We run after-school robotics clubs and hold line-maze contests between them. We need a small battery robot that follows tape lines through a maze, for our coaches to run and our members to study.

1. Follow black tape 6 mm wide on white boards, laid on a 152.4 mm square grid. Cross board joints with steps of up to 1 mm.
2. Reach 0.35 m/s on a straight, and turn on the spot at a crossing.
3. Learn the maze on the first run and take the shortest way on later ones.
4. Show four lines of 20 characters, read from above.
5. Measure the distance to objects on the left and on the right, from 150 to 600 mm.
6. Run for 1.5 hours. Recharge within 16 hours, cells in place, from our 12 V adaptors (5.5 x 2.1 mm plug). Use rechargeable cells of a common shop size that we can replace ourselves.
7. Fit a case compartment 160 mm long, 150 mm wide and 110 mm high. Weigh less than 600 g.
8. Survive a 100 mm drop onto its wheels, a hand leaning on top with 50 N, and 20 N knocks at the nose and on the side-looking sensors.
9. Work indoors, in dry and dusty halls.
10. Leave the workings in view, and let a coach change worn parts with hand tools.
11. We need five a year. It is a middle-priced product: careful hand-building is fine, luxury is not.

The maker is a small instrument workshop with lathes, mills, printers and a bench for electronics. Around it are the usual suppliers of castings, mouldings, sheet metal, springs, gears, circuit boards, plating and catalogue parts.

## Design

**What the maze asks for**

Turning on the spot settles the drive. A steered front wheel would have to swing through 90 degrees to do it, and four driven wheels scrub sideways. I take two driven wheels on one axle line and a fixed skid under the nose. A ball caster would also serve, but its socket collects dust.

The wheels are 50 mm over the tyre, so 0.35 m/s is 134 rpm. I budget 450 g and size the loads at 510 g, which is where my sum of the parts ends up. Ramping at 3 m/s² then takes 0.51 × 3 = 1.5 N, or 19 mNm a wheel at a 25 mm radius, plus a few mNm for the skid's drag.

The tape is 6 mm wide, so floor sensors 5 mm apart always have one over it. Eight of them span 35 mm between the end centres. I put the row 89.4 mm ahead of the axle, where one degree of yaw moves it 1.6 mm across the line. At the axle, yaw would hardly move it. With the axle on a crossing, the row still lies 63 mm short of the next line, so a turn can't pick up the wrong one.

**Two motors too long for one line**

I choose a 6 V coreless motor with a 22:1 gearhead and encoder, 55.4 mm long. The simplest drive puts the wheel on the gearhead shaft. But a 100 mm drop carries 0.5 J, and I allow 130 N a wheel. Only 8 mm out from the gearhead, that bends a 3 mm shaft to 130 × 8 / 2.65 = 390 MPa, and the gearhead's own bearings take the load too.

So each wheel gets its own 4 mm stainless axle in two flanged ball bearings, driven by a last brass gear pair of 25 and 34 teeth. With that stage, two motors in line would need the full 150 mm of width with their tails touching. I set one motor 14.75 mm ahead of the axle and the other 14.75 mm behind. They pass each other with 12.5 mm between them, and both drives are the same parts turned half round.

The whole ratio is 22 × 34/25 = 29.9. At 5,000 rpm into the gearhead the wheel turns at 167 rpm, or 0.44 m/s. At an efficiency of 0.66, the motor's lasting 1.8 mNm gives 36 mNm at the wheel, against about 23 needed. Stall gives 67 mNm. The encoder's 16 lines make 1,915 counts a wheel turn, 0.08 mm of travel each, which is ample for logging a maze.

In the drop, the tyre's middle lies 8.75 mm outside the outer bearing's middle, so the axle sees 130 × 8.75 / 6.24 = 182 MPa. That bearing takes about 200 N.

A milled 6061 gear case holds the gearhead's pilot and both bearings. All its bores are cut in one set-up, and that fixes the gear centres. Its spigot sits in a bracket sawn from 2 mm aluminium angle. Two dowels 33 mm apart locate the bracket in a hole and a slot of the chassis plate. With 0.03 mm of play, the toe stays within about 0.05 degrees.

The wheel disc is turned aluminium with a recess to save weight. A silicone O-ring is stretched 7% into its groove as the tyre. The gear is pressed on the disc's hub, and one M2.5 screw holds the wheel to the axle.

**A stack instead of a tray**

Laid flat, the battery, display and three upper boards need about 19,600 mm². A plate between the wheels offers less than 14,900. So they go in storeys on a laser-cut 6061 plate, 110 x 135 x 1.5 mm. The battery and the power and motor board lie lowest, then the controller, then a board for the side sensors, and the display on top. Turned aluminium posts carry the upper storeys, and the open sides leave the boards in view.

The battery is six AAA cells, 7.2 V and 0.8 Ah. Six AA cells would add about 90 g and use up the 600 g limit. I place the pack 61 mm ahead of the axle. My estimate puts the mass centre 32 mm ahead of the axle and 46 mm up, so the nose lifts at 9.81 × 32/46 = 6.8 m/s². With the pack over the axle that would fall to about 4.7. Stall torque could still pass 6.8 on grippy tyres, so the controller ramps at 3.

The display's front holes sit over tall posts. Posts under its rear holes would put a screw where the left motor bracket lies, so the display rests on two nylon standoffs further forward. Its last 15 mm overhang.

For the sides I buy two infrared rangers that read from 100 to 800 mm. One ranger on a servo would add a joint and see one side at a time. They stand upright, with their bodies just above the tyre tops, on 13 mm slices of aluminium angle.

**Close to the floor**

The sensor board lies in a milled black acetal tub, 1.5 mm above the floor, with a window for each sensor. At five a year a mould isn't worth making. The tub hangs on two acetal spacers. The skid ends in a screw-in acetal dome that can be replaced when it wears.

The dome climbs 1.7 mm, so the tub sets the step limit. When the skid drops off a 1 mm step, the tub's front edge sinks 0.94 mm and keeps 0.56.

The wheels and skid alone make a support triangle that reaches 36 mm to each side at the display's middle and only 19 mm at the front posts. A hand nearer the edge would tip the robot. So two acetal feet, 10 mm across, hang under the front posts, each on the screw that holds its post. They end 1.5 mm above the floor, like the tub, and land before it does. When the skid drops off a 1 mm step they sink about 0.7 mm.

**Wires, building and service**

Twelve wires rise from the tub past both sides of the skid, go over the nose and end in one plug on the controller. The tub's two plugs have seven and five ways, so they can't be swapped. Each motor's ribbon comes up through a window in the plate. No wire crosses a moving joint.

Boards and drives are built and tested first. The driver board, posts and corner feet go on the plate, then the drives, rangers, sensor tub and skid, then the upper boards and display. The battery slides in last from the front, over studs pressed flush.

To change the pack, a coach pulls the line plug and the battery plug, undoes the strap and slides it out. To change a wheel, a 3 mm spanner holds the axle while the screw is turned.

**Check against the brief**

- Tape, grid and 1 mm steps: met by geometry. Tracking is to be tested.
- Speed: met, 0.44 m/s. It turns on the spot.
- Maze learning: encoders and the controller's own memory are there. The software is to be tested.
- Display: met, 20 x 4.
- Side distances: met, 100 to 800 mm.
- Running time: met on paper, 5.76 Wh / 3 W = 1.9 h.
- Charging: not shown yet. 1.5 hours use 0.63 Ah. At 0.074 A, which the charger's 39 ohm resistor passes from a true 12 V, and 1.4 times the charge, that takes 12 h, and a fully flat pack takes 0.8 × 1.4 / 0.074 = 15 h. With 43 ohm that would be 0.067 A, and a flat pack could take nearly 17 h, which misses. So does 39 ohm on an adaptor 5% low: (11.4 - 0.7 - 8.4) / 39 = 0.059 A, or 19 h. A constant-current source must replace the resistor, and a full charge must then be timed on one of your adaptors.
- Cells: met. The six AAA cells come out of the holder by hand once it is off the plate.
- Size: met. It is about 138 mm long with the wires at the nose, 133 mm over the wheel screws and 95 mm high.
- Mass: met at about 510 g, though over my own 450 g budget.
- Drop: to be tested. The tyre stands only 1.5 mm proud of the disc, so the force is uncertain, and so is the bending of the thin plate between the wheels. Keeping to 130 N a wheel takes about 2 × 0.5 / 260 = 3.8 mm of springy give, so the plate would have to flex over 2 mm. Its stress there must be worked out first. If it would yield, the wheels need a thicker tyre.
- Hand on top: the footing is met on paper. At the middle of the display's front edge the hand puts 36 N on the skid, and the plate sees about 36 × 32.5 / 39 = 30 MPa at the front posts. Near a front corner the robot tips about 3 degrees before a corner foot lands. The display's top, 95 mm up, then moves 5 mm outward, and the corner of its frame still lies just inside the line from wheel to foot. The robot's own 5 N, 54 mm inside that line, would hold 5 × 54 / 50 = 5 mm more. Each foot takes its load straight from the post above. With all 50 N on one rear post the robot doesn't tip, since that post lies 1.8 mm inside the support triangle. The skid then takes 50 × 30 / 105 = 14.3 N, and the plate at the post carries 14.3 × 75 = 1,070 Nmm. That is about 29 MPa over its full width less four holes. Even if a strip 30 mm wide less two holes took it all, it would see 121 MPa, about half this alloy's yield. The display itself is to be tested.
- Nose knocks: not met until the two changes below are made, and then to be tested, since the skid's stud is only pressed into 1.5 mm plate. On the skid, 20 N × 35.5 mm / 2.75 mm puts 258 N in its M3 stud, or 51 MPa. At the tip of a corner foot, 20 × 36 / 5 puts 144 N in its M3 screw, or 29 MPa. The tub's spacers see about 18 MPa from a central knock, but one sees about 60 from a knock at the tub's corner, close to where acetal yields, so the spacers must become aluminium. The sensor wires lie foremost, where a knock would pinch them against the plate's edge, and they need a guard that isn't in the model yet.
- Ranger knocks: met on paper. Pushed inward 40 mm up, a bracket 10 mm wide would reach about 172 MPa at its foot's screw hole, where this alloy's minimum yield is about 170. At 13 mm wide, less the 3.2 mm hole, the foot sees 172 × 6.8 / 9.8 = 119 MPa, and under 150 from a push at the ranger's top ear. One screw frees a bracket that a harder knock has bent.
- Dusty halls: to be tested. The bearings are shielded, but the gears are open and need brushing out.
- Workings in view and hand tools: met, if a worn gear is changed with its wheel and worn bearings with their gear case, since both are pressed in place.
- Price: not costed. No piece needs a mould or die.

design.py (build123d, millimetres) builds the pieces and their assembly, and ends with product, the parts list, where each made piece names the folder of its shop programs. Its other words: bodies: what moves as one, the first standing still; joins: how the copies of a body hold; joints: a tree, each at 0 in the pose drawn; holds_by: the pair that keeps a setting, or hand, or load; stops: copies that meet at the end of a range; couples: gears, screws, belts and cables; rolls: how it runs on the floor; cables: drawn only; order: each copy with the way it comes from, and how far; show: about six seconds of the product at work; along: threaded on before the wire is fixed; yearly: how many are made in a year; spec: the ratings, loads, sizes and flows of such a product; drives: what moves each axis; tolerances: datums, sizes and fits that matter, by piece. Part 1 of 2:

FILE: design.py
"""Line-maze robot: two driven disc wheels, a nose skid, eight floor sensors, two side rangers and a 20 x 4 display.

The origin lies on the floor under the middle of the axle. The nose points to -y; the left wheel is at +x.
"""
import math

from build123d import *


# ---- Threads: pitch, clearance hole, pan head (ISO 7045) diameter and height
PITCH = {2: 0.4, 2.5: 0.45, 3: 0.5}
CLEAR = {2: 2.2, 2.5: 2.7, 3: 3.2}
PAN = {2: (4, 1.6), 2.5: (5, 2.1), 3: (5.6, 2.4)}
DRILL_POINT = 118
TAP_RUNOUT = 2  # pitches of core hole under a blind thread
NUT_FLATS, NUT_H = 5.5, 2.4
CLINCH_HOLE = 4.2
DOWEL_D, DOWEL_L, DOWEL_PLAY, DOWEL_SLOT = 2, 4, 0.03, 3  # ISO 2338 m6: pressed into H7, sliding in the mating hole or slot
EDGE = 0.3  # edge break and lead-in

# ---- Chassis plate
PLATE_W, PLATE_T, PLATE_Z = 110, 1.5, 37.5
NOSE_Y, TAIL_Y = -110, 25
NOSE_R, TAIL_R = 40, 15
DECK = PLATE_Z + PLATE_T
RIBBON_WINDOW, RIBBON_X, RIBBON_Y = (15, 9, 1.5), 15, -3.5  # the motor plug passes through
SHEET_T, SHEET_HOLE = 0.5, 7  # insulating sheet

# ---- Wheel
TYRE_D, CORD = 50, 2.5
AXLE_Z = TYRE_D / 2
DISC_D, DISC_T, DISC_X = 47, 3.5, 61
HUB_D, HUB_L, HUB_PRESS = 10, 4, 0.03
HUB_BORE, WEB_T = 5, 2
RECESS_D, RECESS_BORE, RECESS_H = 42, 18, 2  # lightens the disc from its inner face

# ---- Last gear stage
MODULE, PINION_TEETH, GEAR_TEETH, PRESSURE_ANGLE, BACKLASH = 0.5, 25, 34, 20, 0.05
CENTRES = MODULE * (PINION_TEETH + GEAR_TEETH) / 2
PINION_W, PINION_HUB_D, PINION_HUB_L, PINION_GAP = 3.5, 9, 4, 0.5
SET_SCREW_L = 3

# ---- Gearmotor: 16 mm coreless motor, 17 mm spur gearhead, magnetic encoder
GEARHEAD_D, GEARHEAD_L, MOTOR_D, MOTOR_L, ENCODER_L = 17, 19.1, 16, 23.8, 12.5
PILOT_D, PILOT_L, FACE_HOLES, FACE_THREAD = 6, 1.5, 11, 3
SHAFT_D, SHAFT_L, SHAFT_FLAT, SHAFT_PLAY = 3, 12, 1.25, 0.02
GEARMOTOR_L = GEARHEAD_L + MOTOR_L + ENCODER_L

# ---- Motor bracket and gear case; places along the case are measured rearward from the axle
BRACKET_X, BRACKET_H, BRACKET_W, ANGLE_T = 47, 25, 15, 2
BRACKET_FRONT, BRACKET_REAR = -25, 14
BRACKET_HOLE_X, BRACKET_HOLE_Y = 36.8, 5
END_NUT, BRACKET_DOWELS = (41, -20), [(35, -22), (35, 11)]
GEARHEAD_HOLE, THROAT_W = 17.8, 7
CASE_H, CASE_T, CASE_REAR, CASE_R = 20, 4, 12, 4
BOSS_D, BOSS_H = 12, 8
SPIGOT_D, SPIGOT_L = BOSS_D - 0.03, 10  # locates the case in the bracket's H7 bore
CASE_SCREWS = [(8, 6), (8, -6)]

# ---- Flanged bearing F684ZZ, live axle, shim and DIN 6799 clip
BEARING_BORE, BEARING_D, BEARING_W, RACE_D = 4, 9, 4, 5.6
SHIELD_D, SHIELD_SUNK, SHIM_D, SHIM_T = 7.9, 0.2, 6, 0.5
FLANGE_D, FLANGE_T = 10.3, 1
BEARING_SEAT = BEARING_D - 0.01  # N7
CLIP_GROOVE, CLIP_D, CLIP_T, GROOVE_W, END_PLAY, AXLE_LAND = 3.2, 7, 0.6, 0.65, 0.2, 1.15
CLIP_MOUTH, CENTRE_HOLE = 2.7, 1.6
AXLE_FLATS, AXLE_FLATS_L = 3, 3  # a spanner holds the axle here, from below, while the wheel screw is turned
JOURNAL_D, AXLE_HEAD_D, AXLE_THREAD = BEARING_BORE - 0.01, HUB_BORE - 0.04, 4.7  # the pressed gear closes the hub by 0.01
SHOULDER_X = BRACKET_X + BOSS_H + FLANGE_T
AXLE_HEAD_L = DISC_X + DISC_T - WEB_T - SHOULDER_X
GROOVE_AT = BOSS_H + SPIGOT_L + 2 * FLANGE_T + SHIM_T + END_PLAY
JOURNAL_L = GROOVE_AT + GROOVE_W + AXLE_LAND + AXLE_FLATS_L

# ---- Skid
SKID_Y, SKID_D, SKID_TOP = -105, 5.5, 20.5
FOOT_D, FOOT_H, FOOT_FLAT, FOOT_RIM = 11, 2, 3, 0.3  # the dome rises past the underside of the shroud
STUD_L, STUD_RELIEF_D, STUD_RELIEF_L = 7.5, 2.3, 1.5
COLLAR_D, COLLAR_RIM, COLLAR_CONE = 10.5, 1.5, 11

# ---- Sensor block
SHROUD_W, SHROUD_L, SHROUD_H, SHROUD_R, SHROUD_Y, SHROUD_Z = 50, 22, 16.5, 2, -88, 1.5
SHROUD_WALL, SHROUD_FLOOR, POCKET_R = 2, 4.5, 3.2
SENSORS, SENSOR_PITCH, SENSOR_Y = 8, 5, -89.4
WINDOW_W, WINDOW_L, WINDOW_R = 3.8, 6.4, 1.1
LEAD_RELIEF_W, LEAD_RELIEF_END, LEAD_RELIEF_H = 2.4, 1.5, 2.2
HANGER_X, HANGER_Y = 10.5, -82.7
HEAD_BORE, HEAD_BORE_H = 5.5, 3
NECK_RELIEF = 1  # clears the plain neck of the stud that a spacer screws onto
SENSOR_BOARD_PLAY = 0.3
SENSOR_END_PIN_X, SENSOR_PLUG_Y = 14, -94.7
SENSOR_WAYS, SHORT_SENSOR_WAYS = 7, 5  # unlike plugs can't be swapped; the longer one, on the left, carries the supply
BOND_PAD = (19.5, -82.7)

# ---- Corner feet: under the front posts, as far off the floor as the sensor shroud
CORNER_D, CORNER_BORE, CORNER_SEAT = 10, 6.5, 4  # the screw's head lies up the bore, under a seat of this thickness

# ---- Boards and posts
BOARD_T, BOARD_R, POST_D, POST_THREAD = 1.6, 1, 6, 8
SENSOR_Z = SHROUD_Z + SHROUD_FLOOR
SPACER_H = 4
DRIVER_Z = DECK + SPACER_H
DRIVER_FRONT, DRIVER_REAR = -41, -9
WING_IN, WING_OUT, WING_FRONT, WING_REAR = 30, 52, -62, -35
WING_SCREW, DRIVER_SCREW = (47.5, -57.5), (0, -13)
CONTROL_W, CONTROL_FRONT, CONTROL_REAR, CONTROL_Z = 76, -86, -20, 69
CONTROL_TAB_X, CONTROL_TAB_L = 42.8, 6  # carries the end of the display's socket, beside the front post
BOARD_POST_X, BOARD_POST_Y, REAR_POST_Y = 32.5, -82, -30
WASHER_D, WASHER_T = 12, 1
REAR_POST_X, REAR_POST_L = 43, 40
RANGER_BOARD_W, RANGER_BOARD_FRONT, RANGER_BOARD_REAR = 92, -52, -11
RANGER_BOARD_Z = DECK + REAR_POST_L
LOOP_X, LOOP_Y, LOOP_W, LOOP_H, LOOP_WIRE, LOOP_HOLE = 7, -13, 4, 15, 0.6, 0.7

# ---- Display: 20 x 4 character module 2004A, 98 x 60, holes on 93 x 55, pin 1 at 8 from the left end
LCD_W, LCD_L, LCD_HOLES_X, LCD_HOLES_Y, LCD_Y = 98, 60, 93, 55, -45
BEZEL_W, BEZEL_L, BEZEL_H, BEZEL_T = 94, 39, 6.8, 1
VIEW_W, VIEW_L = 76, 25
GLASS_T, ZEBRA_T, ZEBRA_SQUEEZE = 2.8, 2.5, 0.35
TAB_W, TAB_PITCH, TAB_TWIST = 3, 34, 0.8  # the bezel's six tabs, twisted under the display's board
LCD_PINS, LCD_PIN_1 = 16, 8
LCD_SPACER_D, LCD_SPACER_H = 5, 6
FRONT_POST_L = REAR_POST_L + BOARD_T
LCD_Z = DECK + FRONT_POST_L + LCD_SPACER_H
LCD_FRONT_Y = LCD_Y - LCD_HOLES_Y / 2

# ---- Side rangers: Sharp GP2D12, ears 37 apart, on angle brackets
RANGER_X, RANGER_Y = 44.5, BRACKET_HOLE_Y  # the foot screw's head passes the ear's screw and nut
RANGER_L, RANGER_W, RANGER_BASE, LENS_W, RANGER_H = 29.5, 13, 6.3, 8.4, 13.5
EARS, EAR_D, EAR_T = 37, 7.5, 1.5
RANGER_BRACKET_L, EAR_Z = 13, 7.8  # the left foot covers a bracket dowel, so the dowels end just below the deck
RANGER_FOOT, RANGER_LEG = 15, 40

# ---- Battery: six AAA cells (IEC HR03) in a two-sided holder
CELL_D, CELL_L, CELL_PITCH, CELL_ROOM, CELL_BED, CELL_MOUTH = 10.3, 44.3, 11.8, 49.5, 10.6, 9.6
HOLDER_W, HOLDER_L, HOLDER_H, HOLDER_Y, HOLDER_CONTACT = 52.5, 37, 24, -61, 0.7
HOLDER_Z = DECK + SHEET_T
STRAP_W, STRAP_T, STRAP_SLOT = 10, 1, (13, 2.5)
STRAP_X = (HOLDER_W + STRAP_T) / 2

# ---- Connectors: JST PH at 2 mm, box headers and pin strips at 2.54 mm
PH_PITCH, PH_END, PH_T, PH_H, PH_OFFSET = 2, 1.95, 4.5, 6, 0.55
PH_WALL, PH_DEPTH, PH_HEAD, PH_KEY, PLUG_GRIP = 0.5, 4.5, 2, 1, 0.04
PH_SIDE_H, PH_SIDE_L, PH_SIDE_REACH = 4.8, 7.6, 6.25
BOX_W, BOX_T, BOX_H, BOX_WALL, BOX_DEPTH, BOX_HEAD, BOX_KEY = 15.2, 8.9, 9, 1.2, 6.5, 4.5, 4
STRIP, PIN, STRIP_BODY, PIN_IN, MATE_GAP = 2.54, 0.64, 2.5, 4.5, 0.9
LINK_SOCKET_H, LCD_SOCKET_H, LCD_PIN_L = 5, 11, 6
LCD_PIN_X = LCD_W / 2 - LCD_PIN_1 - (LCD_PINS - 1) * STRIP / 2
PROGRAM_SOCKET = (CONTROL_W / 2 - PH_SIDE_REACH, -41.5)
LINE_SOCKET = (13, CONTROL_FRONT + PH_SIDE_REACH)
SUPPLY_SOCKET = (-32.5, -64.5)
TRIMMER = (-15, -83)
BATTERY_SOCKET, FEED_SOCKET = (41.5, -56), (-31, -37)
JACK_W, JACK_L, JACK_H, JACK_FACE, JACK_AXIS = 9, 14.4, 11, 3.5, 6.5  # DC jack PJ-102AH, for a 5.5 x 2.1 plug
JACK_BORE, JACK_DEPTH, JACK_PIN, JACK_OFFSET, JACK_REACH = 6.5, 9, 2, 2.35, 10.7
JACK_LUG, JACK_LUG_PITCH = 1.6, 3
CHARGE_SOCKET = (29, DRIVER_REAR + 1 - JACK_REACH)
MOTOR_SOCKET_Y = -14.5
DRIVER_LINK, RANGER_LINK = (0, -36.5), (-18, -36.5)
RANGER_SOCKET_X, RANGER_SOCKET_Y = 28, RANGER_BOARD_REAR - PH_SIDE_REACH
SWITCH, SWITCH_SIZE, KNOB, KNOB_H, SWITCH_THROW = (48, -43.5), (4.4, 8.6, 4.7), 2, 3, 2
SWITCH_LUG, SWITCH_LUG_PITCH = 1.5, 8.2

SIDES = (1, -1)  # left, right
UP = (Align.CENTER, Align.CENTER, Align.MIN)
DOWN = (Align.CENTER, Align.CENTER, Align.MAX)


def pair(x, y):
    return [(side * x, y) for side in SIDES]


def half_turned(*places):
    """Places in the left drive, then the same in the right one."""
    return [(side * x, side * y) for side in SIDES for x, y in places]


FRONT_POSTS = pair(LCD_HOLES_X / 2, LCD_FRONT_Y)
REAR_POSTS = pair(REAR_POST_X, REAR_POST_Y)
FRONT_BOARD_POSTS = pair(BOARD_POST_X, BOARD_POST_Y)
REAR_BOARD_POSTS = pair(BOARD_POST_X, REAR_POST_Y)
DRIVER_HOLES = [*REAR_BOARD_POSTS, WING_SCREW, DRIVER_SCREW]
HANGERS = pair(HANGER_X, HANGER_Y)
BRACKET_NUTS = [(BRACKET_HOLE_X, BRACKET_HOLE_Y), (BRACKET_HOLE_X, -BRACKET_HOLE_Y), END_NUT]
RANGER_FEET = pair(BRACKET_HOLE_X, BRACKET_HOLE_Y)
DRIVE_HOLES = [*pair(BRACKET_HOLE_X, -BRACKET_HOLE_Y), *half_turned(END_NUT)]
DOWELS = half_turned(*BRACKET_DOWELS)
DOWEL_HOLES, DOWEL_SLOTS = DOWELS[::2], DOWELS[1::2]  # the hole places a drive, the slot squares it
# Reamed in the plate: diameter, places. The studs' heads lie flush, so that the battery slides over them.
REAMED_HOLES = {DOWEL_D + DOWEL_PLAY: DOWEL_HOLES, 2.5: HANGERS, 3: [(0, SKID_Y)]}
SENSOR_XS = [(k - (SENSORS - 1) / 2) * SENSOR_PITCH for k in range(SENSORS)]
# The sensor board's sockets, left and right: the middle of the pins, ways
SENSOR_PORTS = [((side * (SENSOR_END_PIN_X - (ways - 1) * PH_PITCH / 2), SENSOR_PLUG_Y), ways) for side, ways in zip(SIDES, (SENSOR_WAYS, SHORT_SENSOR_WAYS))]
LEAD_RELIEFS = [((x, y - SHROUD_Y), (ways - 1) * PH_PITCH + 2 * LEAD_RELIEF_END) for (x, y), ways in SENSOR_PORTS]  # place in the shroud, length
LOOP_HOLES = [(LOOP_X + side * LOOP_W / 2, LOOP_Y) for side in SIDES]
SWITCH_LUGS = [(SWITCH[0], SWITCH[1] + side * SWITCH_LUG_PITCH / 2) for side in SIDES]
JACK_LUGS = [(CHARGE_SOCKET[0] + side * JACK_OFFSET, CHARGE_SOCKET[1] + k * JACK_LUG_PITCH) for side, k in ((1, -1), (1, 1), (-1, 0))]
DRIVER_OUTLINE = [(-CONTROL_W / 2, DRIVER_FRONT), (WING_IN, DRIVER_FRONT), (WING_IN, WING_FRONT), (WING_OUT, WING_FRONT),
                  (WING_OUT, WING_REAR), (CONTROL_W / 2, WING_REAR), (CONTROL_W / 2, DRIVER_REAR), (-CONTROL_W / 2, DRIVER_REAR)]
CONTROL_OUTLINE = [(-CONTROL_W / 2, CONTROL_FRONT), (CONTROL_W / 2, CONTROL_FRONT),
                   (CONTROL_W / 2, LCD_FRONT_Y - CONTROL_TAB_L / 2), (CONTROL_TAB_X, LCD_FRONT_Y - CONTROL_TAB_L / 2),
                   (CONTROL_TAB_X, LCD_FRONT_Y + CONTROL_TAB_L / 2), (CONTROL_W / 2, LCD_FRONT_Y + CONTROL_TAB_L / 2),
                   (CONTROL_W / 2, CONTROL_REAR), (-CONTROL_W / 2, CONTROL_REAR)]

# Turned posts: diameter, length, thread at the foot, thread at the top
FRONT_POST = (POST_D, FRONT_POST_L, 3, 2.5)
REAR_POST = (POST_D, REAR_POST_L, 3, 2.5)
FRONT_BOARD_POST = (POST_D, CONTROL_Z - DECK - WASHER_T, 3, 3)
REAR_BOARD_POST = (POST_D, CONTROL_Z - DRIVER_Z - BOARD_T, 3, 3)
SENSOR_SPACER = (POST_D, PLATE_Z - SENSOR_Z - BOARD_T, 2.5, 2.5)
SKID_POST = (SKID_D, SKID_TOP - FOOT_H, 3, 3)


# ======== Shared features

def turned(profile):
    """The half section, as (radius, z) corners, that a revolve about z takes."""
    with BuildSketch(Plane.XZ) as section:
        Polygon(*profile, align=None)
    return section.sketch


def point_length(d):
    return d / 2 / math.tan(math.radians(DRILL_POINT / 2))


def tapped_hole(thread, depth, mouth, way):
    """Half section of a blind tapped hole on the axis, from z = mouth in the direction way."""
    core, drilled = thread - PITCH[thread], depth + TAP_RUNOUT * PITCH[thread]
    steps = [(0, 0), (thread / 2, 0), (thread / 2, depth), (core / 2, depth), (core / 2, drilled), (0, drilled + point_length(core))]
    return turned([(r, mouth + way * z) for r, z in steps][::way])


def involute_teeth(teeth):
    """Outline of a spur gear with a tooth on +x."""
    alpha, pitch_r = math.radians(PRESSURE_ANGLE), MODULE * teeth / 2
    base, root, tip = pitch_r * math.cos(alpha), pitch_r - 1.25 * MODULE, pitch_r + MODULE

    def flank(r, tooth, side):
        roll = math.acos(min(base / r, 1))
        half = (math.pi * MODULE / 2 - BACKLASH) / (2 * pitch_r) + math.tan(alpha) - alpha - math.tan(roll) + roll
        angle = 2 * math.pi * tooth / teeth + side * half
        return r * math.cos(angle), r * math.sin(angle)

    with BuildSketch() as outline:
        with BuildLine():
            for k in range(teeth):
                for side in SIDES:
                    Line(flank(root, k, side), flank(base, k, side))
                    ThreePointArc(flank(base, k, side), flank(pitch_r, k, side), flank(tip, k, side))
                RadiusArc(flank(tip, k, -1), flank(tip, k, 1), -tip)
                RadiusArc(flank(root, k, 1), flank(root, k + 1, -1), -root)
        make_face()
    return outline.sketch


def post(d, length, foot_thread, top_thread):
    with BuildPart() as part:
        Cylinder(d / 2, length, align=UP)
        chamfer(part.edges().filter_by(GeomType.CIRCLE), EDGE)
        revolve(tapped_hole(foot_thread, POST_THREAD, 0, 1), Axis.Z, mode=Mode.SUBTRACT)
        revolve(tapped_hole(top_thread, POST_THREAD, length, -1), Axis.Z, mode=Mode.SUBTRACT)
    return part.part


def ring(d, bore, height):
    with BuildPart() as part:
        with BuildSketch():
            Circle(d / 2)
            Circle(bore / 2, mode=Mode.SUBTRACT)
        extrude(amount=height)
    return part.part


def angle_section(wide, high):
    """Section of an angle with its heel on the y axis, legs along +x and +z."""
    return turned([(0, 0), (wide, 0), (wide, ANGLE_T), (ANGLE_T, ANGLE_T), (ANGLE_T, high), (0, high)])


def box_corners(width, front, rear):
    return [(-width / 2, front), (width / 2, front), (width / 2, rear), (-width / 2, rear)]


def board(corners, radius, *drillings):
    with BuildPart() as part:
        with BuildSketch() as outline:
            Polygon(*corners, align=None)
            fillet(outline.vertices(), radius)
            for d, places in drillings:
                with Locations(*places):
                    Circle(d / 2, mode=Mode.SUBTRACT)
        extrude(amount=BOARD_T)
    return part.part


# ======== Chassis

def make_chassis_plate():
    with BuildPart() as part:
        with BuildSketch() as outline:
            Polygon(*box_corners(PLATE_W, NOSE_Y, TAIL_Y), align=None)
            fillet(outline.vertices().group_by(Axis.Y)[0], NOSE_R)
            fillet(outline.vertices().group_by(Axis.Y)[-1], TAIL_R)
            with Locations(*FRONT_POSTS, *REAR_POSTS, *FRONT_BOARD_POSTS, *DRIVER_HOLES, *RANGER_FEET, *DRIVE_HOLES):
                Circle(CLEAR[3] / 2, mode=Mode.SUBTRACT)
            for d, places in REAMED_HOLES.items():
                with Locations(*places):
                    Circle(d / 2, mode=Mode.SUBTRACT)
            with Locations(*DOWEL_SLOTS):
                SlotOverall(DOWEL_SLOT, DOWEL_D + DOWEL_PLAY, rotation=90, mode=Mode.SUBTRACT)
            with Locations(*pair(RIBBON_X, RIBBON_Y)):
                RectangleRounded(*RIBBON_WINDOW, mode=Mode.SUBTRACT)
            with Locations(*pair(STRAP_X, HOLDER_Y)):
                SlotOverall(*STRAP_SLOT, rotation=90, mode=Mode.SUBTRACT)
        extrude(amount=PLATE_T)
    return part.part


def make_insulating_sheet():
    """Lies under the driver board and the battery, between the strap's slots."""
    half, front = STRAP_X - STRAP_SLOT[1], HOLDER_Y - HOLDER_L / 2
    with BuildPart() as part:
        with BuildSketch() as outline:
            Polygon(DRIVER_OUTLINE[0], (-half, DRIVER_FRONT), (-half, front), (half, front), (half, DRIVER_FRONT), *DRIVER_OUTLINE[1:], align=None)
            fillet(outline.vertices(), BOARD_R)
            with Locations(*REAR_BOARD_POSTS, WING_SCREW):
                Circle(SHEET_HOLE / 2, mode=Mode.SUBTRACT)
            with Locations((DRIVER_SCREW[0], DRIVER_REAR)):
                SlotCenterToCenter(2 * (DRIVER_REAR - DRIVER_SCREW[1]), SHEET_HOLE, rotation=90, mode=Mode.SUBTRACT)
        extrude(amount=SHEET_T)
    return part.part


def make_front_post():
    return post(*FRONT_POST)


def make_rear_post():
    return post(*REAR_POST)


def make_front_board_post():
    return post(*FRONT_BOARD_POST)


def make_rear_board_post():
    return post(*REAR_BOARD_POST)


def make_display_spacer():
    with BuildPart() as part:
        Cylinder(LCD_SPACER_D / 2, LCD_SPACER_H, align=UP)
        chamfer(part.edges().filter_by(GeomType.CIRCLE), EDGE)
        Hole(CLEAR[2.5] / 2)
    return part.part


def make_ranger_bracket():
    with BuildPart() as part:
        extrude(angle_section(RANGER_FOOT, RANGER_LEG), RANGER_BRACKET_L / 2, both=True)
        with Locations((RANGER_X - BRACKET_HOLE_X, 0)):
            Hole(CLEAR[3] / 2)
        with Locations(Plane.YZ * Pos(0, EAR_Z)):
            Hole(CLEAR[3] / 2)
    return part.part


def make_corner_foot():
    """Catches the robot when a hand tips it towards a front corner."""
    height = PLATE_Z - SHROUD_Z
    with BuildPart() as part:
        Cylinder(CORNER_D / 2, height, align=UP)
        chamfer(part.edges().filter_by(GeomType.CIRCLE), EDGE)
        Hole(CLEAR[3] / 2)
        Cylinder(CORNER_BORE / 2, height - CORNER_SEAT, align=UP, mode=Mode.SUBTRACT)
    return part.part


# ======== Skid

def make_skid_post():
    with BuildPart() as part:
        add(post(*SKID_POST))
        Hole((3 - PITCH[3]) / 2)  # the two core holes meet
    return part.part


def make_skid_collar():
    height = PLATE_Z - SKID_TOP
    with BuildPart() as part:
        revolve(turned([(0, 0), (COLLAR_D / 2 - EDGE, 0), (COLLAR_D / 2, EDGE), (COLLAR_D / 2, COLLAR_RIM),
                        (SKID_D / 2, COLLAR_RIM + COLLAR_CONE), (SKID_D / 2, height), (0, height)]), Axis.Z)
        Hole(CLEAR[3] / 2)
    return part.part


FOOT_DOME_R = (((FOOT_D - FOOT_FLAT) / 2) ** 2 + (FOOT_H - FOOT_RIM) ** 2) / (2 * (FOOT_H - FOOT_RIM))


def make_skid_foot():
    """A shallow acetal dome with an M3 stud."""
    top = FOOT_H + STUD_L
    with BuildPart() as part:
        with BuildSketch(Plane.XZ):
            with BuildLine():
                RadiusArc((FOOT_FLAT / 2, 0), (FOOT_D / 2, FOOT_H - FOOT_RIM), -FOOT_DOME_R)
                Polyline((FOOT_D / 2, FOOT_H - FOOT_RIM), (FOOT_D / 2, FOOT_H), (STUD_RELIEF_D / 2, FOOT_H),
                         (STUD_RELIEF_D / 2, FOOT_H + STUD_RELIEF_L), (1.5, FOOT_H + STUD_RELIEF_L), (1.5, top - EDGE),
                         (1.5 - EDGE, top), (0, top), (0, 0), (FOOT_FLAT / 2, 0))
            make_face()
        revolve(axis=Axis.Z)
    return part.part


# ======== Sensor block

def make_sensor_shroud():
    """A black tub: the board lies on its floor, and each sensor looks down through a window of its own."""
    with BuildPart() as part:
        with BuildSketch():
            RectangleRounded(SHROUD_W, SHROUD_L, SHROUD_R)
        extrude(amount=SHROUD_H)
        with BuildSketch(Plane.XY.offset(SHROUD_FLOOR)):
            RectangleRounded(SHROUD_W - 2 * SHROUD_WALL, SHROUD_L - 2 * SHROUD_WALL, POCKET_R)
        extrude(amount=SHROUD_H, mode=Mode.SUBTRACT)
        with BuildSketch():
            with Locations(*[(x, SENSOR_Y - SHROUD_Y) for x in SENSOR_XS]):
                RectangleRounded(WINDOW_W, WINDOW_L, WINDOW_R)
        extrude(amount=SHROUD_FLOOR, mode=Mode.SUBTRACT)
        with BuildSketch(Plane.XY.offset(SHROUD_FLOOR)):  # room for the clipped leads of the sockets and the bond wire
            for at, length in LEAD_RELIEFS:
                with Locations(at):
                    SlotOverall(length, LEAD_RELIEF_W)
            with Locations((BOND_PAD[0], BOND_PAD[1] - SHROUD_Y)):
                Circle(LEAD_RELIEF_W / 2)
        extrude(amount=-LEAD_RELIEF_H, mode=Mode.SUBTRACT)
        with Locations(Plane.XY.reverse()):
            with Locations(*pair(HANGER_X, SHROUD_Y - HANGER_Y)):
                CounterBoreHole(CLEAR[2.5] / 2, HEAD_BORE / 2, HEAD_BORE_H)
    return part.part


def make_sensor_spacer():
    with BuildPart() as part:
        add(post(*SENSOR_SPACER))
        with Locations(part.faces().sort_by(Axis.Z)[-1]):
            Hole(CLEAR[2.5] / 2, NECK_RELIEF)
    return part.part


# ======== Drive: z runs outward along the axle, x rearward

def make_motor_bracket():
    drop = PLATE_Z - AXLE_Z
    with BuildPart() as part:
        extrude(Pos(0, BRACKET_FRONT) * angle_section(BRACKET_W, BRACKET_H), BRACKET_REAR - BRACKET_FRONT, dir=(0, 1, 0))
        with BuildSketch(Plane.YZ):  # the bore for the case's spigot opens into the hole that clears the gearhead
            with Locations((0, drop)):
                Circle(BOSS_D / 2)
            with Locations((-CENTRES, drop)):
                Circle(GEARHEAD_HOLE / 2)
            with Locations((-CENTRES / 2, drop)):
                SlotCenterToCenter(CENTRES, THROAT_W)
            with Locations(*[(y, drop + z) for y, z in CASE_SCREWS]):
                Circle(CLEAR[2.5] / 2)
        extrude(amount=ANGLE_T, mode=Mode.SUBTRACT)
        with Locations(*[(BRACKET_X - x, y) for x, y in BRACKET_NUTS]):
            Hole(CLINCH_HOLE / 2)
        with Locations(*[(BRACKET_X - x, y) for x, y in BRACKET_DOWELS]):
            Hole(DOWEL_D / 2)
    return part.part


FACE_SCREWS = [(-CENTRES, side * FACE_HOLES / 2) for side in SIDES]


def make_gear_case():
    """Carries the gearhead's pilot and both axle bearings, so one set-up fixes the gears' centres. The inner bearing sits in the spigot."""
    with BuildPart() as part:
        with BuildSketch() as outline:
            with Locations((-CENTRES, 0)):
                Rectangle(CENTRES + CASE_REAR, CASE_H, align=(Align.MIN, Align.CENTER))
                fillet(outline.vertices().group_by(Axis.X)[-1], CASE_R)
                Circle(CASE_H / 2)
        extrude(amount=CASE_T)
        Cylinder(BOSS_D / 2, BOSS_H, align=UP)
        Cylinder(SPIGOT_D / 2, SPIGOT_L, align=DOWN)
        chamfer(part.faces().sort_by(Axis.Z)[0].edges(), EDGE)
        Hole(BEARING_SEAT / 2)
        with Locations((-CENTRES, 0)):
            Hole(PILOT_D / 2)
        circles = part.edges().filter_by(GeomType.CIRCLE)
        chamfer([e for e in circles if math.isclose(e.radius, BEARING_SEAT / 2) or math.isclose(e.radius, PILOT_D / 2) and e.center().Z < EDGE], EDGE)
        with Locations(*FACE_SCREWS):
            Hole(CLEAR[2] / 2)
        with Locations(*CASE_SCREWS):
            Hole(2.5 / 2)  # M2.5
    return part.part


def make_axle():
    r, head, groove = JOURNAL_D / 2, AXLE_HEAD_D / 2, CLIP_GROOVE / 2
    with BuildPart() as part:
        revolve(turned([(0, CENTRE_HOLE / 2 - JOURNAL_L), (CENTRE_HOLE / 2, -JOURNAL_L), (r - EDGE, -JOURNAL_L), (r, EDGE - JOURNAL_L),
                        (r, -GROOVE_AT - GROOVE_W), (groove, -GROOVE_AT - GROOVE_W), (groove, -GROOVE_AT), (r, -GROOVE_AT), (r, 0), (head, 0),
                        (head, AXLE_HEAD_L - EDGE), (head - EDGE, AXLE_HEAD_L), (0, AXLE_HEAD_L)]), Axis.Z)
        revolve(tapped_hole(2.5, AXLE_THREAD, AXLE_HEAD_L, -1), Axis.Z, mode=Mode.SUBTRACT)
        with BuildSketch(Plane.XY.offset(-JOURNAL_L)):
            Circle(BEARING_BORE)
            Rectangle(AXLE_FLATS, 2 * BEARING_BORE, mode=Mode.SUBTRACT)
        extrude(amount=AXLE_FLATS_L, mode=Mode.SUBTRACT)
    return part.part


def make_wheel_disc():
    hub, bore = (HUB_D + HUB_PRESS) / 2, HUB_BORE / 2
    with BuildPart() as part:
        revolve(turned([(bore + EDGE, -HUB_L), (hub - EDGE, -HUB_L), (hub, EDGE - HUB_L), (hub, 0), (DISC_D / 2, 0), (DISC_D / 2, DISC_T),
                        (CLEAR[2.5] / 2, DISC_T), (CLEAR[2.5] / 2, DISC_T - WEB_T), (bore, DISC_T - WEB_T), (bore, EDGE - HUB_L)]), Axis.Z)
        with Locations((0, 0, DISC_T / 2)):
            Torus((TYRE_D - CORD) / 2, CORD / 2, mode=Mode.SUBTRACT)
        with BuildSketch():
            Circle(RECESS_D / 2)
            Circle(RECESS_BORE / 2, mode=Mode.SUBTRACT)
        extrude(amount=RECESS_H, mode=Mode.SUBTRACT)
    return part.part


def make_wheel_gear():
    with BuildPart() as part:
        extrude(involute_teeth(GEAR_TEETH), HUB_L)
        Hole(HUB_D / 2)
        chamfer([e for e in part.edges().filter_by(GeomType.CIRCLE) if math.isclose(e.radius, HUB_D / 2)], EDGE)
    return part.part


def make_pinion():
    with BuildPart() as part:
        extrude(involute_teeth(PINION_TEETH), PINION_W)
        Cylinder(PINION_HUB_D / 2, PINION_HUB_L, align=DOWN)
        Hole(SHAFT_D / 2)
        chamfer(part.faces().sort_by(Axis.Z)[0].edges(), EDGE)
        with Locations(Plane.YZ * Pos(0, -PINION_HUB_L / 2)):
            Cylinder(2 / 2, PINION_HUB_D, align=UP, mode=Mode.SUBTRACT)  # M2
    return part.part


# ======== Boards: their origin lies on the robot's yaw axis

SENSOR_OUTLINE = box_corners(SHROUD_W - 2 * (SHROUD_WALL + SENSOR_BOARD_PLAY),
                             *(SHROUD_Y - side * (SHROUD_L / 2 - SHROUD_WALL - SENSOR_BOARD_PLAY) for side in SIDES))


def make_sensor_board():
    return board(SENSOR_OUTLINE, POCKET_R, (CLEAR[2.5], HANGERS))


def make_driver_board():
    return board(DRIVER_OUTLINE, BOARD_R, (CLEAR[3], DRIVER_HOLES), (SWITCH_LUG, SWITCH_LUGS), (JACK_LUG, JACK_LUGS))


def make_controller_board():
    return board(CONTROL_OUTLINE, BOARD_R, (CLEAR[3], FRONT_BOARD_POSTS + REAR_BOARD_POSTS))


def make_ranger_board():
    return board(box_corners(RANGER_BOARD_W, RANGER_BOARD_FRONT, RANGER_BOARD_REAR), BOARD_R, (CLEAR[2.5], REAR_POSTS), (LOOP_HOLE, LOOP_HOLES))


LOOP_LEG = LOOP_H - (LOOP_W + LOOP_WIRE) / 2


def make_probe_loop():
    with BuildPart() as part:
        with BuildLine(Plane.XZ) as path:
            Line((-LOOP_W / 2, 0), (-LOOP_W / 2, LOOP_LEG))
            RadiusArc((-LOOP_W / 2, LOOP_LEG), (LOOP_W / 2, LOOP_LEG), LOOP_W / 2)
            Line((LOOP_W / 2, LOOP_LEG), (LOOP_W / 2, 0))
        with BuildSketch():
            with Locations((-LOOP_W / 2, 0)):
                Circle(LOOP_WIRE / 2)
        sweep(path=path.line)
    return part.part


# ======== Bought: fasteners

def make_pan_screw(thread, length):
    d, h = PAN[thread]
    lead = 0.12 * thread
    with BuildPart() as part:
        with BuildSketch(Plane.XZ):
            with BuildLine():
                Polyline((0.29 * d, h), (0, h), (0, -length), (thread / 2 - lead, -length), (thread / 2, lead - length), (thread / 2, 0), (d / 2, 0), (d / 2, 0.4 * h))
                RadiusArc((d / 2, 0.4 * h), (0.29 * d, h), -0.8 * h)
            make_face()
        revolve(axis=Axis.Z)
        with BuildSketch(Plane.XY.offset(h)):
            Rectangle(0.5 * d, 0.12 * d)
            Rectangle(0.12 * d, 0.5 * d)
        extrude(amount=-0.6 * h, mode=Mode.SUBTRACT)
    return part.part


def make_set_screw():
    with BuildPart() as part:
        Cylinder(1, SET_SCREW_L, align=DOWN)
        chamfer(part.edges().sort_by(Axis.Z)[0], 0.24)
        with BuildSketch():
            RegularPolygon(0.45, 6, major_radius=False)
        extrude(amount=-1.2, mode=Mode.SUBTRACT)
    return part.part


def make_nut():
    with BuildPart() as part:
        with BuildSketch():
            RegularPolygon(NUT_FLATS / 2, 6, major_radius=False)
            Circle(1.5, mode=Mode.SUBTRACT)
        extrude(amount=NUT_H)
    return part.part


def make_clinch_nut():
    with BuildPart() as part:
        Cylinder(6.3 / 2, 1.5, align=UP)
        Cylinder(CLINCH_HOLE / 2, 0.9, align=DOWN)
        Hole(1.5)
    return part.part


def make_clinch_stud(thread, length):
    """Its head is pressed flush into the plate."""
    with BuildPart() as part:
        Cylinder(thread / 2, length, align=UP)
        chamfer(part.edges().sort_by(Axis.Z)[-1], 0.12 * thread)
    return part.part


def make_dowel():
    with BuildPart() as part:
        Cylinder(DOWEL_D / 2, DOWEL_L, align=UP)
        chamfer(part.edges().filter_by(GeomType.CIRCLE), DOWEL_D / 10)
    return part.part


def make_axle_clip():
    with BuildPart() as part:
        with BuildSketch():
            Circle(CLIP_D / 2)
            Circle(CLIP_GROOVE / 2, mode=Mode.SUBTRACT)
            Rectangle(CLIP_D, CLIP_MOUTH, align=(Align.MIN, Align.CENTER), mode=Mode.SUBTRACT)
        extrude(amount=CLIP_T)
    return part.part


def make_display_rest():
    """Male-female nylon standoff: it clamps the ranger board, and the display lies on it."""
    with BuildPart() as part:
        with BuildSketch():
            RegularPolygon(2.5, 6, major_radius=False)
        extrude(amount=LCD_SPACER_H)
        Cylinder(2.5 / 2, LCD_SPACER_H, align=DOWN)
        with Locations((0, 0, LCD_SPACER_H)):
            Hole(2.5 / 2, 4)
    return part.part


TAG_L, TAG_T = 7, 0.5


def make_earth_tag():
    with BuildPart() as part:
        with BuildSketch():
            Circle(3.25)
            SlotCenterPoint((0, -TAG_L / 2), (0, -TAG_L), 3)
            Circle(CLEAR[3] / 2, mode=Mode.SUBTRACT)
            with Locations((0, -TAG_L)):
                Circle(0.6, mode=Mode.SUBTRACT)
        extrude(amount=TAG_T)
    return part.part


# ======== Bought: drive units

def make_gearhead():
    with BuildPart() as part:
        Cylinder(GEARHEAD_D / 2, GEARHEAD_L, align=DOWN)
        chamfer(part.edges().filter_by(GeomType.CIRCLE), EDGE)
        Cylinder((PILOT_D - SHAFT_PLAY) / 2, PILOT_L, align=UP)
        with Locations((0, 0, PILOT_L)):
            Hole((SHAFT_D + SHAFT_PLAY) / 2, PILOT_L + 6)
        with Locations(*[(0, side * FACE_HOLES / 2) for side in SIDES]):
            Hole(2 / 2, FACE_THREAD)
    return part.part


def make_gearhead_shaft():
    with BuildPart() as part:
        with Locations((0, 0, SHAFT_L)):
            Cylinder((SHAFT_D - SHAFT_PLAY) / 2, SHAFT_L + 6, align=DOWN)
        chamfer(part.edges().sort_by(Axis.Z)[-1], 0.2)
        with Locations((SHAFT_FLAT, 0, CASE_T)):
            Box(SHAFT_D, SHAFT_D, SHAFT_L, align=(Align.MIN, Align.CENTER, Align.MIN), mode=Mode.SUBTRACT)
    return part.part


def make_motor():
    with BuildPart() as part:
        Cylinder(MOTOR_D / 2, MOTOR_L, align=DOWN)
        with Locations((0, 0, -2.2)):  # seam of the front end cap
            Torus(MOTOR_D / 2, 0.15, mode=Mode.SUBTRACT)
    return part.part


def make_encoder():
    with BuildPart() as part:
        Cylinder(GEARHEAD_D / 2, ENCODER_L, align=DOWN)
        fillet(part.edges().sort_by(Axis.Z)[0], 0.8)
    return part.part


def make_bearing_outer():
    """The flange stands on z = 0."""
    race, shield, back = RACE_D / 2 + 0.05, SHIELD_D / 2, FLANGE_T - BEARING_W
    with BuildPart() as part:
        revolve(turned([(race, back + SHIELD_SUNK), (shield, back + SHIELD_SUNK), (shield, back), (BEARING_D / 2, back), (BEARING_D / 2, 0), (FLANGE_D / 2, 0),
                        (FLANGE_D / 2, FLANGE_T), (shield, FLANGE_T), (shield, FLANGE_T - SHIELD_SUNK), (race, FLANGE_T - SHIELD_SUNK)]), Axis.Z)
    return part.part


def make_bearing_inner():
    with BuildPart() as part:
        with Locations((0, 0, FLANGE_T - BEARING_W / 2)):
            Cylinder(RACE_D / 2, BEARING_W)
        Hole(BEARING_BORE / 2)
    return part.part


def make_tyre():
    with BuildPart() as part:
        Torus((TYRE_D - CORD) / 2, CORD / 2)
    return part.part


# ======== Bought: display, rangers, battery, controls

def make_display_board():
    with BuildPart() as part:
        with BuildSketch():
            Rectangle(LCD_W, LCD_L)
            with GridLocations(LCD_HOLES_X, LCD_HOLES_Y, 2, 2):
                Circle(CLEAR[2.5] / 2, mode=Mode.SUBTRACT)
            with Locations((LCD_PIN_X, -LCD_HOLES_Y / 2)), GridLocations(STRIP, 0, LCD_PINS, 1):
                Circle(0.5, mode=Mode.SUBTRACT)
            with GridLocations(TAB_PITCH, BEZEL_L - BEZEL_T, 3, 2):
                Rectangle(TAB_W, BEZEL_T, mode=Mode.SUBTRACT)
        extrude(amount=BOARD_T)
    return part.part


def make_display_bezel():
    with BuildPart() as part:
        with BuildSketch():
            RectangleRounded(BEZEL_W, BEZEL_L, BEZEL_T)
        extrude(amount=BEZEL_H)
        fillet(part.edges().group_by(Axis.Z)[-1], 0.6)
        Box(BEZEL_W - 2 * BEZEL_T, BEZEL_L - 2 * BEZEL_T, BEZEL_H - BEZEL_T, align=UP, mode=Mode.SUBTRACT)
        with BuildSketch():
            RectangleRounded(VIEW_W, VIEW_L, 0.5)
        extrude(amount=BEZEL_H, mode=Mode.SUBTRACT)
        with GridLocations(TAB_PITCH, BEZEL_L - BEZEL_T, 3, 2):
            Box(TAB_W, BEZEL_T, BOARD_T, align=DOWN)
            with Locations((0, 0, -BOARD_T)):
                Box(BEZEL_T, TAB_W, TAB_TWIST, align=DOWN)
    return part.part


GLASS_W, GLASS_L, ZEBRA_H = BEZEL_W - 2 * BEZEL_T, BEZEL_L - 2 * BEZEL_T, BEZEL_H - BEZEL_T - GLASS_T


def make_display_glass():
    with BuildPart() as part:
        Box(GLASS_W, GLASS_L, GLASS_T, align=UP)
    return part.part


def make_display_strip():
    """Conductive rubber: the bezel squeezes it between the glass and the board."""
    with BuildPart() as part:
        Box(GLASS_W, ZEBRA_T, ZEBRA_H + ZEBRA_SQUEEZE, align=UP)
    return part.part


def make_display_header():
    with BuildPart() as part:
        Box(LCD_PINS * STRIP, STRIP, STRIP_BODY, align=DOWN)
        with GridLocations(STRIP, 0, LCD_PINS, 1):
            Box(PIN, PIN, STRIP_BODY, align=DOWN, mode=Mode.SUBTRACT)
    return part.part


def make_display_pin():
    with BuildPart() as part:
        with Locations((0, 0, BOARD_T)):
            Box(PIN, PIN, BOARD_T + STRIP_BODY + LCD_PIN_L, align=DOWN)
            Cone(0.95, 0.3, 0.8, align=UP)  # solder fillet
    return part.part


RANGER_PLUG_Y = -RANGER_W / 2 - PH_H


def make_ranger():
    """Its back lies on z = 0, it looks along +z, and its socket opens to -y."""
    with BuildPart() as part:
        with BuildSketch():
            SlotCenterToCenter(EARS, EAR_D)
            with GridLocations(EARS, 0, 2, 1):
                Circle(CLEAR[3] / 2, mode=Mode.SUBTRACT)
        extrude(amount=EAR_T)
        Box(RANGER_L, RANGER_W, RANGER_BASE, align=UP)
        Box(RANGER_L, LENS_W, RANGER_H, align=UP)
        with BuildSketch(Plane.XY.offset(RANGER_H)):  # emitter and detector windows
            with Locations((-10, 0)):
                Circle(3)
            with Locations((5, 0)):
                RectangleRounded(16, 6, 1)
        extrude(amount=-0.8, mode=Mode.SUBTRACT)
        with Locations((0, RANGER_PLUG_Y, 0)):
            Box(ph_width(3), PH_H, RANGER_BASE, align=(Align.CENTER, Align.MIN, Align.MIN))
        extrude(Plane.XZ.offset(-RANGER_PLUG_Y) * Pos(0, RANGER_BASE / 2) * ph_nose(3), -PH_DEPTH, mode=Mode.SUBTRACT)
    return part.part


# Each cell's place in the holder: y, z, and the way its plus end points
CELLS = [((k - 1) * CELL_PITCH, (HOLDER_H + layer * CELL_PITCH) / 2, layer * (-1) ** k) for layer in SIDES for k in range(3)]
CELL_SPRING = CELL_ROOM - CELL_L - HOLDER_CONTACT


def make_battery_holder():
    with BuildPart() as part:
        Box(HOLDER_W, HOLDER_L, HOLDER_H, align=UP)
        fillet(part.edges().filter_by(Axis.Y), 1)
        for y, z, way in CELLS:
            with Locations((0, y, z)):
                Cylinder(CELL_BED / 2, CELL_ROOM, rotation=(0, 90, 0), mode=Mode.SUBTRACT)
                Box(CELL_ROOM, CELL_MOUTH, CELL_PITCH, align=UP if z > HOLDER_H / 2 else DOWN, mode=Mode.SUBTRACT)
            with Locations(Location((-way * CELL_ROOM / 2, y, z), (0, way * 90, 0))):
                Cone(3.5, 2, CELL_SPRING, align=UP)
            with Locations(Location((way * CELL_ROOM / 2, y, z), (0, -way * 90, 0))):
                Cylinder(2, HOLDER_CONTACT, align=UP)
    return part.part


def make_cell():
    with BuildPart() as part:
        Cylinder(CELL_D / 2, CELL_L - 1.2, align=UP)
        chamfer(part.edges().filter_by(GeomType.CIRCLE), 0.4)
        Cylinder(3.7 / 2, CELL_L, align=UP)
    return part.part


STRAP_LOOP = HOLDER_Z + HOLDER_H - PLATE_Z


def make_battery_strap():
    with BuildPart() as part:
        with BuildSketch(Plane.XZ):
            RectangleRounded(HOLDER_W + 2 * STRAP_T, STRAP_LOOP + 2 * STRAP_T, STRAP_T + 0.5)
            RectangleRounded(HOLDER_W, STRAP_LOOP, 0.5, mode=Mode.SUBTRACT)
        extrude(amount=STRAP_W / 2, both=True)
    return part.part


def make_power_switch():
    with BuildPart() as part:
        Box(*SWITCH_SIZE, align=UP)
        with Locations((0, 0, SWITCH_SIZE[2])):
            Box(KNOB + 0.1, KNOB + SWITCH_THROW, KNOB, align=DOWN, mode=Mode.SUBTRACT)
    return part.part


def make_switch_knob():
    with BuildPart() as part:
        Box(KNOB, KNOB, KNOB + KNOB_H, align=UP)
        chamfer(part.edges().group_by(Axis.Z)[-1], EDGE)
    return part.part


def make_trimmer():
    """Upright 6 mm trimmer, set from the front."""
    with BuildPart() as part:
        with BuildSketch(Plane.XZ):
            Polygon((-3.5, 0), (3.5, 0), (2, 4), (-2, 4), align=None)
            with Locations((0, 6)):
                Circle(3.2)
        extrude(amount=1.75, both=True)
        with BuildSketch(Plane.XZ.offset(1.75)):
            with Locations((0, 6)):
                Rectangle(3, 0.7)
                Rectangle(0.7, 3)
        extrude(amount=-1.2, mode=Mode.SUBTRACT)
    return part.part


# ======== Bought: connectors; a socket's origin is the middle of its pins, a plug's is the socket's mouth

def ph_width(ways):
    return (ways - 1) * PH_PITCH + 2 * PH_END


def ph_nose(ways, grip=0):
    """Section of a PH plug's nose, with the rib that keys it."""
    with BuildSketch() as section:
        Rectangle(ph_width(ways) - 2 * PH_WALL + grip, PH_T - 2 * PH_WALL + grip)
        Rectangle(PH_KEY, PH_T / 2, align=(Align.CENTER, Align.MIN))
    return section.sketch


PH_MOUTH = Pos(0, -PH_OFFSET, PH_H)
PH_SIDE_MOUTH = Location((0, -PH_SIDE_REACH, PH_SIDE_H - PH_T / 2), (90, 0, 0))


def make_ph_socket(ways):
    with BuildPart() as part:
        with Locations((0, -PH_OFFSET)):
            Box(ph_width(ways), PH_T, PH_H, align=UP)
        extrude(PH_MOUTH * ph_nose(ways), -PH_DEPTH, mode=Mode.SUBTRACT)
    return part.part


def make_ph_side_socket(ways):
    with BuildPart() as part:
        with Locations((0, -PH_SIDE_REACH)):
            Box(ph_width(ways), PH_SIDE_L, PH_SIDE_H, align=(Align.CENTER, Align.MIN, Align.MIN))
        extrude(PH_SIDE_MOUTH * ph_nose(ways), -PH_DEPTH, mode=Mode.SUBTRACT)
    return part.part


def make_ph_plug(ways):
    with BuildPart() as part:
        extrude(ph_nose(ways, PLUG_GRIP), -PH_DEPTH)
        Box(ph_width(ways), PH_T, PH_HEAD, align=UP)
        with Locations((0, 0, PH_HEAD)), GridLocations(PH_PITCH, 0, ways, 1):
            Box(1.4, 1.8, 0.5, align=DOWN, mode=Mode.SUBTRACT)
    return part.part


def make_charge_socket():
    """Its mouth opens to +y."""
    mouth = Plane.XZ.offset(-JACK_REACH) * Pos(JACK_OFFSET, JACK_AXIS)
    with BuildPart() as part:
        with BuildSketch(mouth):
            Circle(JACK_W / 2)
            Rectangle(JACK_W, JACK_AXIS, align=(Align.CENTER, Align.MAX))
        extrude(amount=JACK_L)
        with Locations((JACK_OFFSET, JACK_REACH)):
            Box(JACK_W, JACK_FACE, JACK_H, align=(Align.CENTER, Align.MAX, Align.MIN))
        with BuildSketch(mouth):
            Circle(JACK_BORE / 2)
            Circle(JACK_PIN / 2, mode=Mode.SUBTRACT)
        extrude(amount=JACK_DEPTH, mode=Mode.SUBTRACT)
    return part.part


def box_nose(grip=0):
    with BuildSketch() as section:
        Rectangle(BOX_W - 2 * BOX_WALL + grip, BOX_T - 2 * BOX_WALL + grip)
        Rectangle(BOX_KEY, BOX_T / 2, align=(Align.CENTER, Align.MAX))
    return section.sketch


def make_motor_socket():
    with BuildPart() as part:
        Box(BOX_W, BOX_T, BOX_H, align=UP)
        extrude(Pos(0, 0, BOX_H) * box_nose(), -BOX_DEPTH, mode=Mode.SUBTRACT)
    return part.part


def make_motor_plug():
    with BuildPart() as part:
        extrude(box_nose(PLUG_GRIP), -BOX_DEPTH)
        Box(BOX_W - 2 * BOX_WALL, BOX_T - 2 * BOX_WALL, BOX_HEAD, align=UP)
    return part.part


def make_strip_socket(columns, rows, height):
    with BuildPart() as part:
        Box(columns * STRIP, rows * STRIP, height, align=UP)
        with Locations((0, 0, height)), GridLocations(STRIP, STRIP, columns, rows):
            Box(PIN, PIN - PLUG_GRIP, PIN_IN, align=DOWN, mode=Mode.SUBTRACT)
    return part.part


def make_link_header(gap):
    """2 x 4 board stacker for that gap between boards."""
    body = gap - LINK_SOCKET_H - MATE_GAP
    with BuildPart() as part:
        with Locations((0, 0, 0), (0, 0, body - STRIP_BODY)):
            Box(4 * STRIP, 2 * STRIP, STRIP_BODY, align=UP)
        with GridLocations(STRIP, STRIP, 4, 2):
            Box(PIN, PIN, body + PIN_IN, align=UP)
    return part.part


# ======== Places

SENSOR_TOP, DRIVER_TOP, CONTROL_TOP, RANGER_BOARD_TOP = (z + BOARD_T for z in (SENSOR_Z, DRIVER_Z, CONTROL_Z, RANGER_BOARD_Z))
FLIP, HALF_TURN = Rot(180, 0, 0), Rot(0, 0, 180)
TURNS = [Rot(0, 0, 0), HALF_TURN]  # the right drive is the left one turned half round, so the motors lie side by side
PINION_X = DISC_X - PINION_GAP - PINION_W
PINION_TURN = 180 / PINION_TEETH - 360 / PINION_TEETH * 7  # a gap faces the wheel gear, the set screw faces down


def on(places, z, turn=Rot(0, 0, 0)):
    return [Pos(x, y, z) * turn for x, y in places]


def drives(x, *places, turn=Rot(0, 0, 0)):
    """Places in both drives, x out from the middle."""
    return [side * Pos(x, 0, AXLE_Z) * Plane.YZ.location * Pos(*place) * turn for side in TURNS for place in places or [(0, 0)]]


def rotors(x):
    return drives(x, (-CENTRES, 0), turn=Rot(0, 0, PINION_TURN))


BEARINGS = [p for outer, inner in zip(drives(BRACKET_X + BOSS_H), drives(BRACKET_X - SPIGOT_L, turn=FLIP)) for p in (outer, inner)]
RANGERS = [Location((side * RANGER_X, RANGER_Y, DECK + EAR_Z + EARS / 2), (0, side * 90, 0)) for side in SIDES]
EAR_PLACES = [Location((side * RANGER_X, RANGER_Y, DECK + EAR_Z), (0, side * 90, 0)) for side in SIDES]
SENSOR_SOCKET, SHORT_SENSOR_SOCKET = on([at for at, ways in SENSOR_PORTS], SENSOR_TOP, HALF_TURN)
MOTOR_SOCKETS = on(pair(RIBBON_X, MOTOR_SOCKET_Y), DRIVER_TOP)
RANGER_SOCKETS = on(pair(RANGER_SOCKET_X, RANGER_SOCKET_Y), RANGER_BOARD_TOP, HALF_TURN)

BATTERY_SOCKET_AT = Location((*BATTERY_SOCKET, DRIVER_TOP), (0, 0, -90))
SENSOR_PLUG, SHORT_SENSOR_PLUG = SENSOR_SOCKET * PH_MOUTH, SHORT_SENSOR_SOCKET * PH_MOUTH
MOTOR_PLUGS = [p * Pos(0, 0, BOX_H) for p in MOTOR_SOCKETS]
RANGER_BOARD_PLUGS = [p * PH_SIDE_MOUTH for p in RANGER_SOCKETS]
RANGER_PLUGS = [p * Location((0, RANGER_PLUG_Y, RANGER_BASE / 2), (90, 0, 0)) for p in RANGERS]
LINE_PLUG = Pos(*LINE_SOCKET, CONTROL_TOP) * PH_SIDE_MOUTH
SUPPLY_PLUG = Pos(*SUPPLY_SOCKET, CONTROL_TOP) * PH_SIDE_MOUTH
FEED_PLUG = Pos(*FEED_SOCKET, DRIVER_TOP) * PH_MOUTH
BATTERY_PLUG = BATTERY_SOCKET_AT * PH_MOUTH
KNOB_AT = (SWITCH[0], SWITCH[1] - SWITCH_THROW / 2, DRIVER_TOP + SWITCH_SIZE[2] - KNOB)

if __name__ == "__main__":
    m2x6 = make_pan_screw(2, 6)
    m25x6, m25x10, m25x12 = (make_pan_screw(2.5, length) for length in (6, 10, 12))
    m3x6, m3x8, m3x10, m3x12 = (make_pan_screw(3, length) for length in (6, 8, 10, 12))
    nut, link_socket = make_nut(), make_strip_socket(4, 2, LINK_SOCKET_H)

    def copies(piece, places):
        return [place * piece for place in places]

    assembly = Compound(children=[
        Pos(0, 0, PLATE_Z) * make_chassis_plate(),  # Chassis plate-1
        Pos(0, 0, DECK) * make_insulating_sheet(),  # Insulating sheet-1
        *copies(make_front_post(), on(FRONT_POSTS, DECK)),  # Front post
        *copies(make_rear_post(), on(REAR_POSTS, DECK)),  # Rear post
        *copies(ring(WASHER_D, CLEAR[3], WASHER_T), on(FRONT_BOARD_POSTS, DECK)),  # Post washer
        *copies(make_front_board_post(), on(FRONT_BOARD_POSTS, DECK + WASHER_T)),  # Front board post
        *copies(make_rear_board_post(), on(REAR_BOARD_POSTS, DRIVER_TOP)),  # Rear board post
        *copies(make_corner_foot(), on(FRONT_POSTS, SHROUD_Z)),  # Corner foot
        *copies(m3x12, on(FRONT_POSTS, PLATE_Z - CORNER_SEAT, FLIP)),  # Corner screw
        *copies(m3x8, on(REAR_POSTS + FRONT_BOARD_POSTS, PLATE_Z, FLIP)),  # Post screw
        *copies(m3x12, on(REAR_BOARD_POSTS, PLATE_Z, FLIP)),  # Stack screw

        *copies(make_motor_bracket(), [side * Location((BRACKET_X, 0, PLATE_Z), (0, 180, 0)) for side in TURNS]),  # Motor bracket
        *copies(make_clinch_nut(), on(half_turned(*BRACKET_NUTS), PLATE_Z - ANGLE_T, FLIP)),  # Clinch nut
        *copies(make_dowel(), on(DOWELS, DECK - EDGE - DOWEL_L)),  # Bracket dowel
        *copies(m3x6, on(DRIVE_HOLES, DECK)),  # Drive screw
        *copies(make_gear_case(), drives(BRACKET_X)),  # Gear case
        *copies(m25x6, drives(BRACKET_X - ANGLE_T, *CASE_SCREWS, turn=FLIP)),  # Case screw
        *copies(make_bearing_outer(), BEARINGS),  # Bearing outer ring
        *copies(make_bearing_inner(), BEARINGS),  # Bearing inner ring
        *copies(make_axle(), drives(SHOULDER_X)),  # Axle
        *copies(ring(SHIM_D, BEARING_BORE, SHIM_T), drives(BRACKET_X - SPIGOT_L - FLANGE_T - SHIM_T)),  # Axle shim
        *copies(make_axle_clip(), drives(SHOULDER_X - GROOVE_AT - CLIP_T)),  # Axle clip
        *copies(make_gearhead(), drives(BRACKET_X, (-CENTRES, 0))),  # Gearhead
        *copies(make_motor(), drives(BRACKET_X - GEARHEAD_L, (-CENTRES, 0))),  # Motor
        *copies(make_encoder(), drives(BRACKET_X - GEARHEAD_L - MOTOR_L, (-CENTRES, 0))),  # Encoder
        *copies(make_gearhead_shaft(), rotors(BRACKET_X)),  # Gearhead shaft
        *copies(m2x6, drives(BRACKET_X + CASE_T, *FACE_SCREWS)),  # Motor screw
        *copies(make_pinion(), rotors(PINION_X)),  # Pinion
        *copies(make_set_screw(), [p * Location((SHAFT_FLAT + SET_SCREW_L, 0, 0), (0, 90, 0)) for p in rotors(PINION_X - PINION_HUB_L / 2)]),  # Set screw
        *copies(make_wheel_gear(), drives(DISC_X - HUB_L)),  # Wheel gear
        *copies(make_wheel_disc(), drives(DISC_X)),  # Wheel disc
        *copies(make_tyre(), drives(DISC_X + DISC_T / 2)),  # Tyre
        *copies(m25x6, drives(DISC_X + DISC_T)),  # Wheel screw

        Pos(0, SKID_Y, SKID_TOP) * make_skid_collar(),  # Skid collar-1
        Pos(0, SKID_Y, FOOT_H) * make_skid_post(),  # Skid post-1
        Pos(0, SKID_Y, 0) * make_skid_foot(),  # Skid foot-1
        Pos(0, SKID_Y, DECK) * FLIP * make_clinch_stud(3, 25),  # Skid stud-1

        Pos(0, SHROUD_Y, SHROUD_Z) * make_sensor_shroud(),  # Sensor shroud-1
        Pos(0, 0, SENSOR_Z) * make_sensor_board(),  # Sensor board-1
        *copies(make_sensor_spacer(), on(HANGERS, SENSOR_TOP)),  # Sensor spacer
        *copies(m25x10, on(HANGERS, SHROUD_Z + HEAD_BORE_H, FLIP)),  # Shroud screw
        *copies(make_clinch_stud(2.5, 8), on(HANGERS, DECK, FLIP)),  # Sensor stud
        SENSOR_SOCKET * make_ph_socket(SENSOR_WAYS),  # Sensor socket-1
        SENSOR_PLUG * make_ph_plug(SENSOR_WAYS),  # Sensor plug-1
        SHORT_SENSOR_SOCKET * make_ph_socket(SHORT_SENSOR_WAYS),  # Short sensor socket-1
        SHORT_SENSOR_PLUG * make_ph_plug(SHORT_SENSOR_WAYS),  # Short sensor plug-1
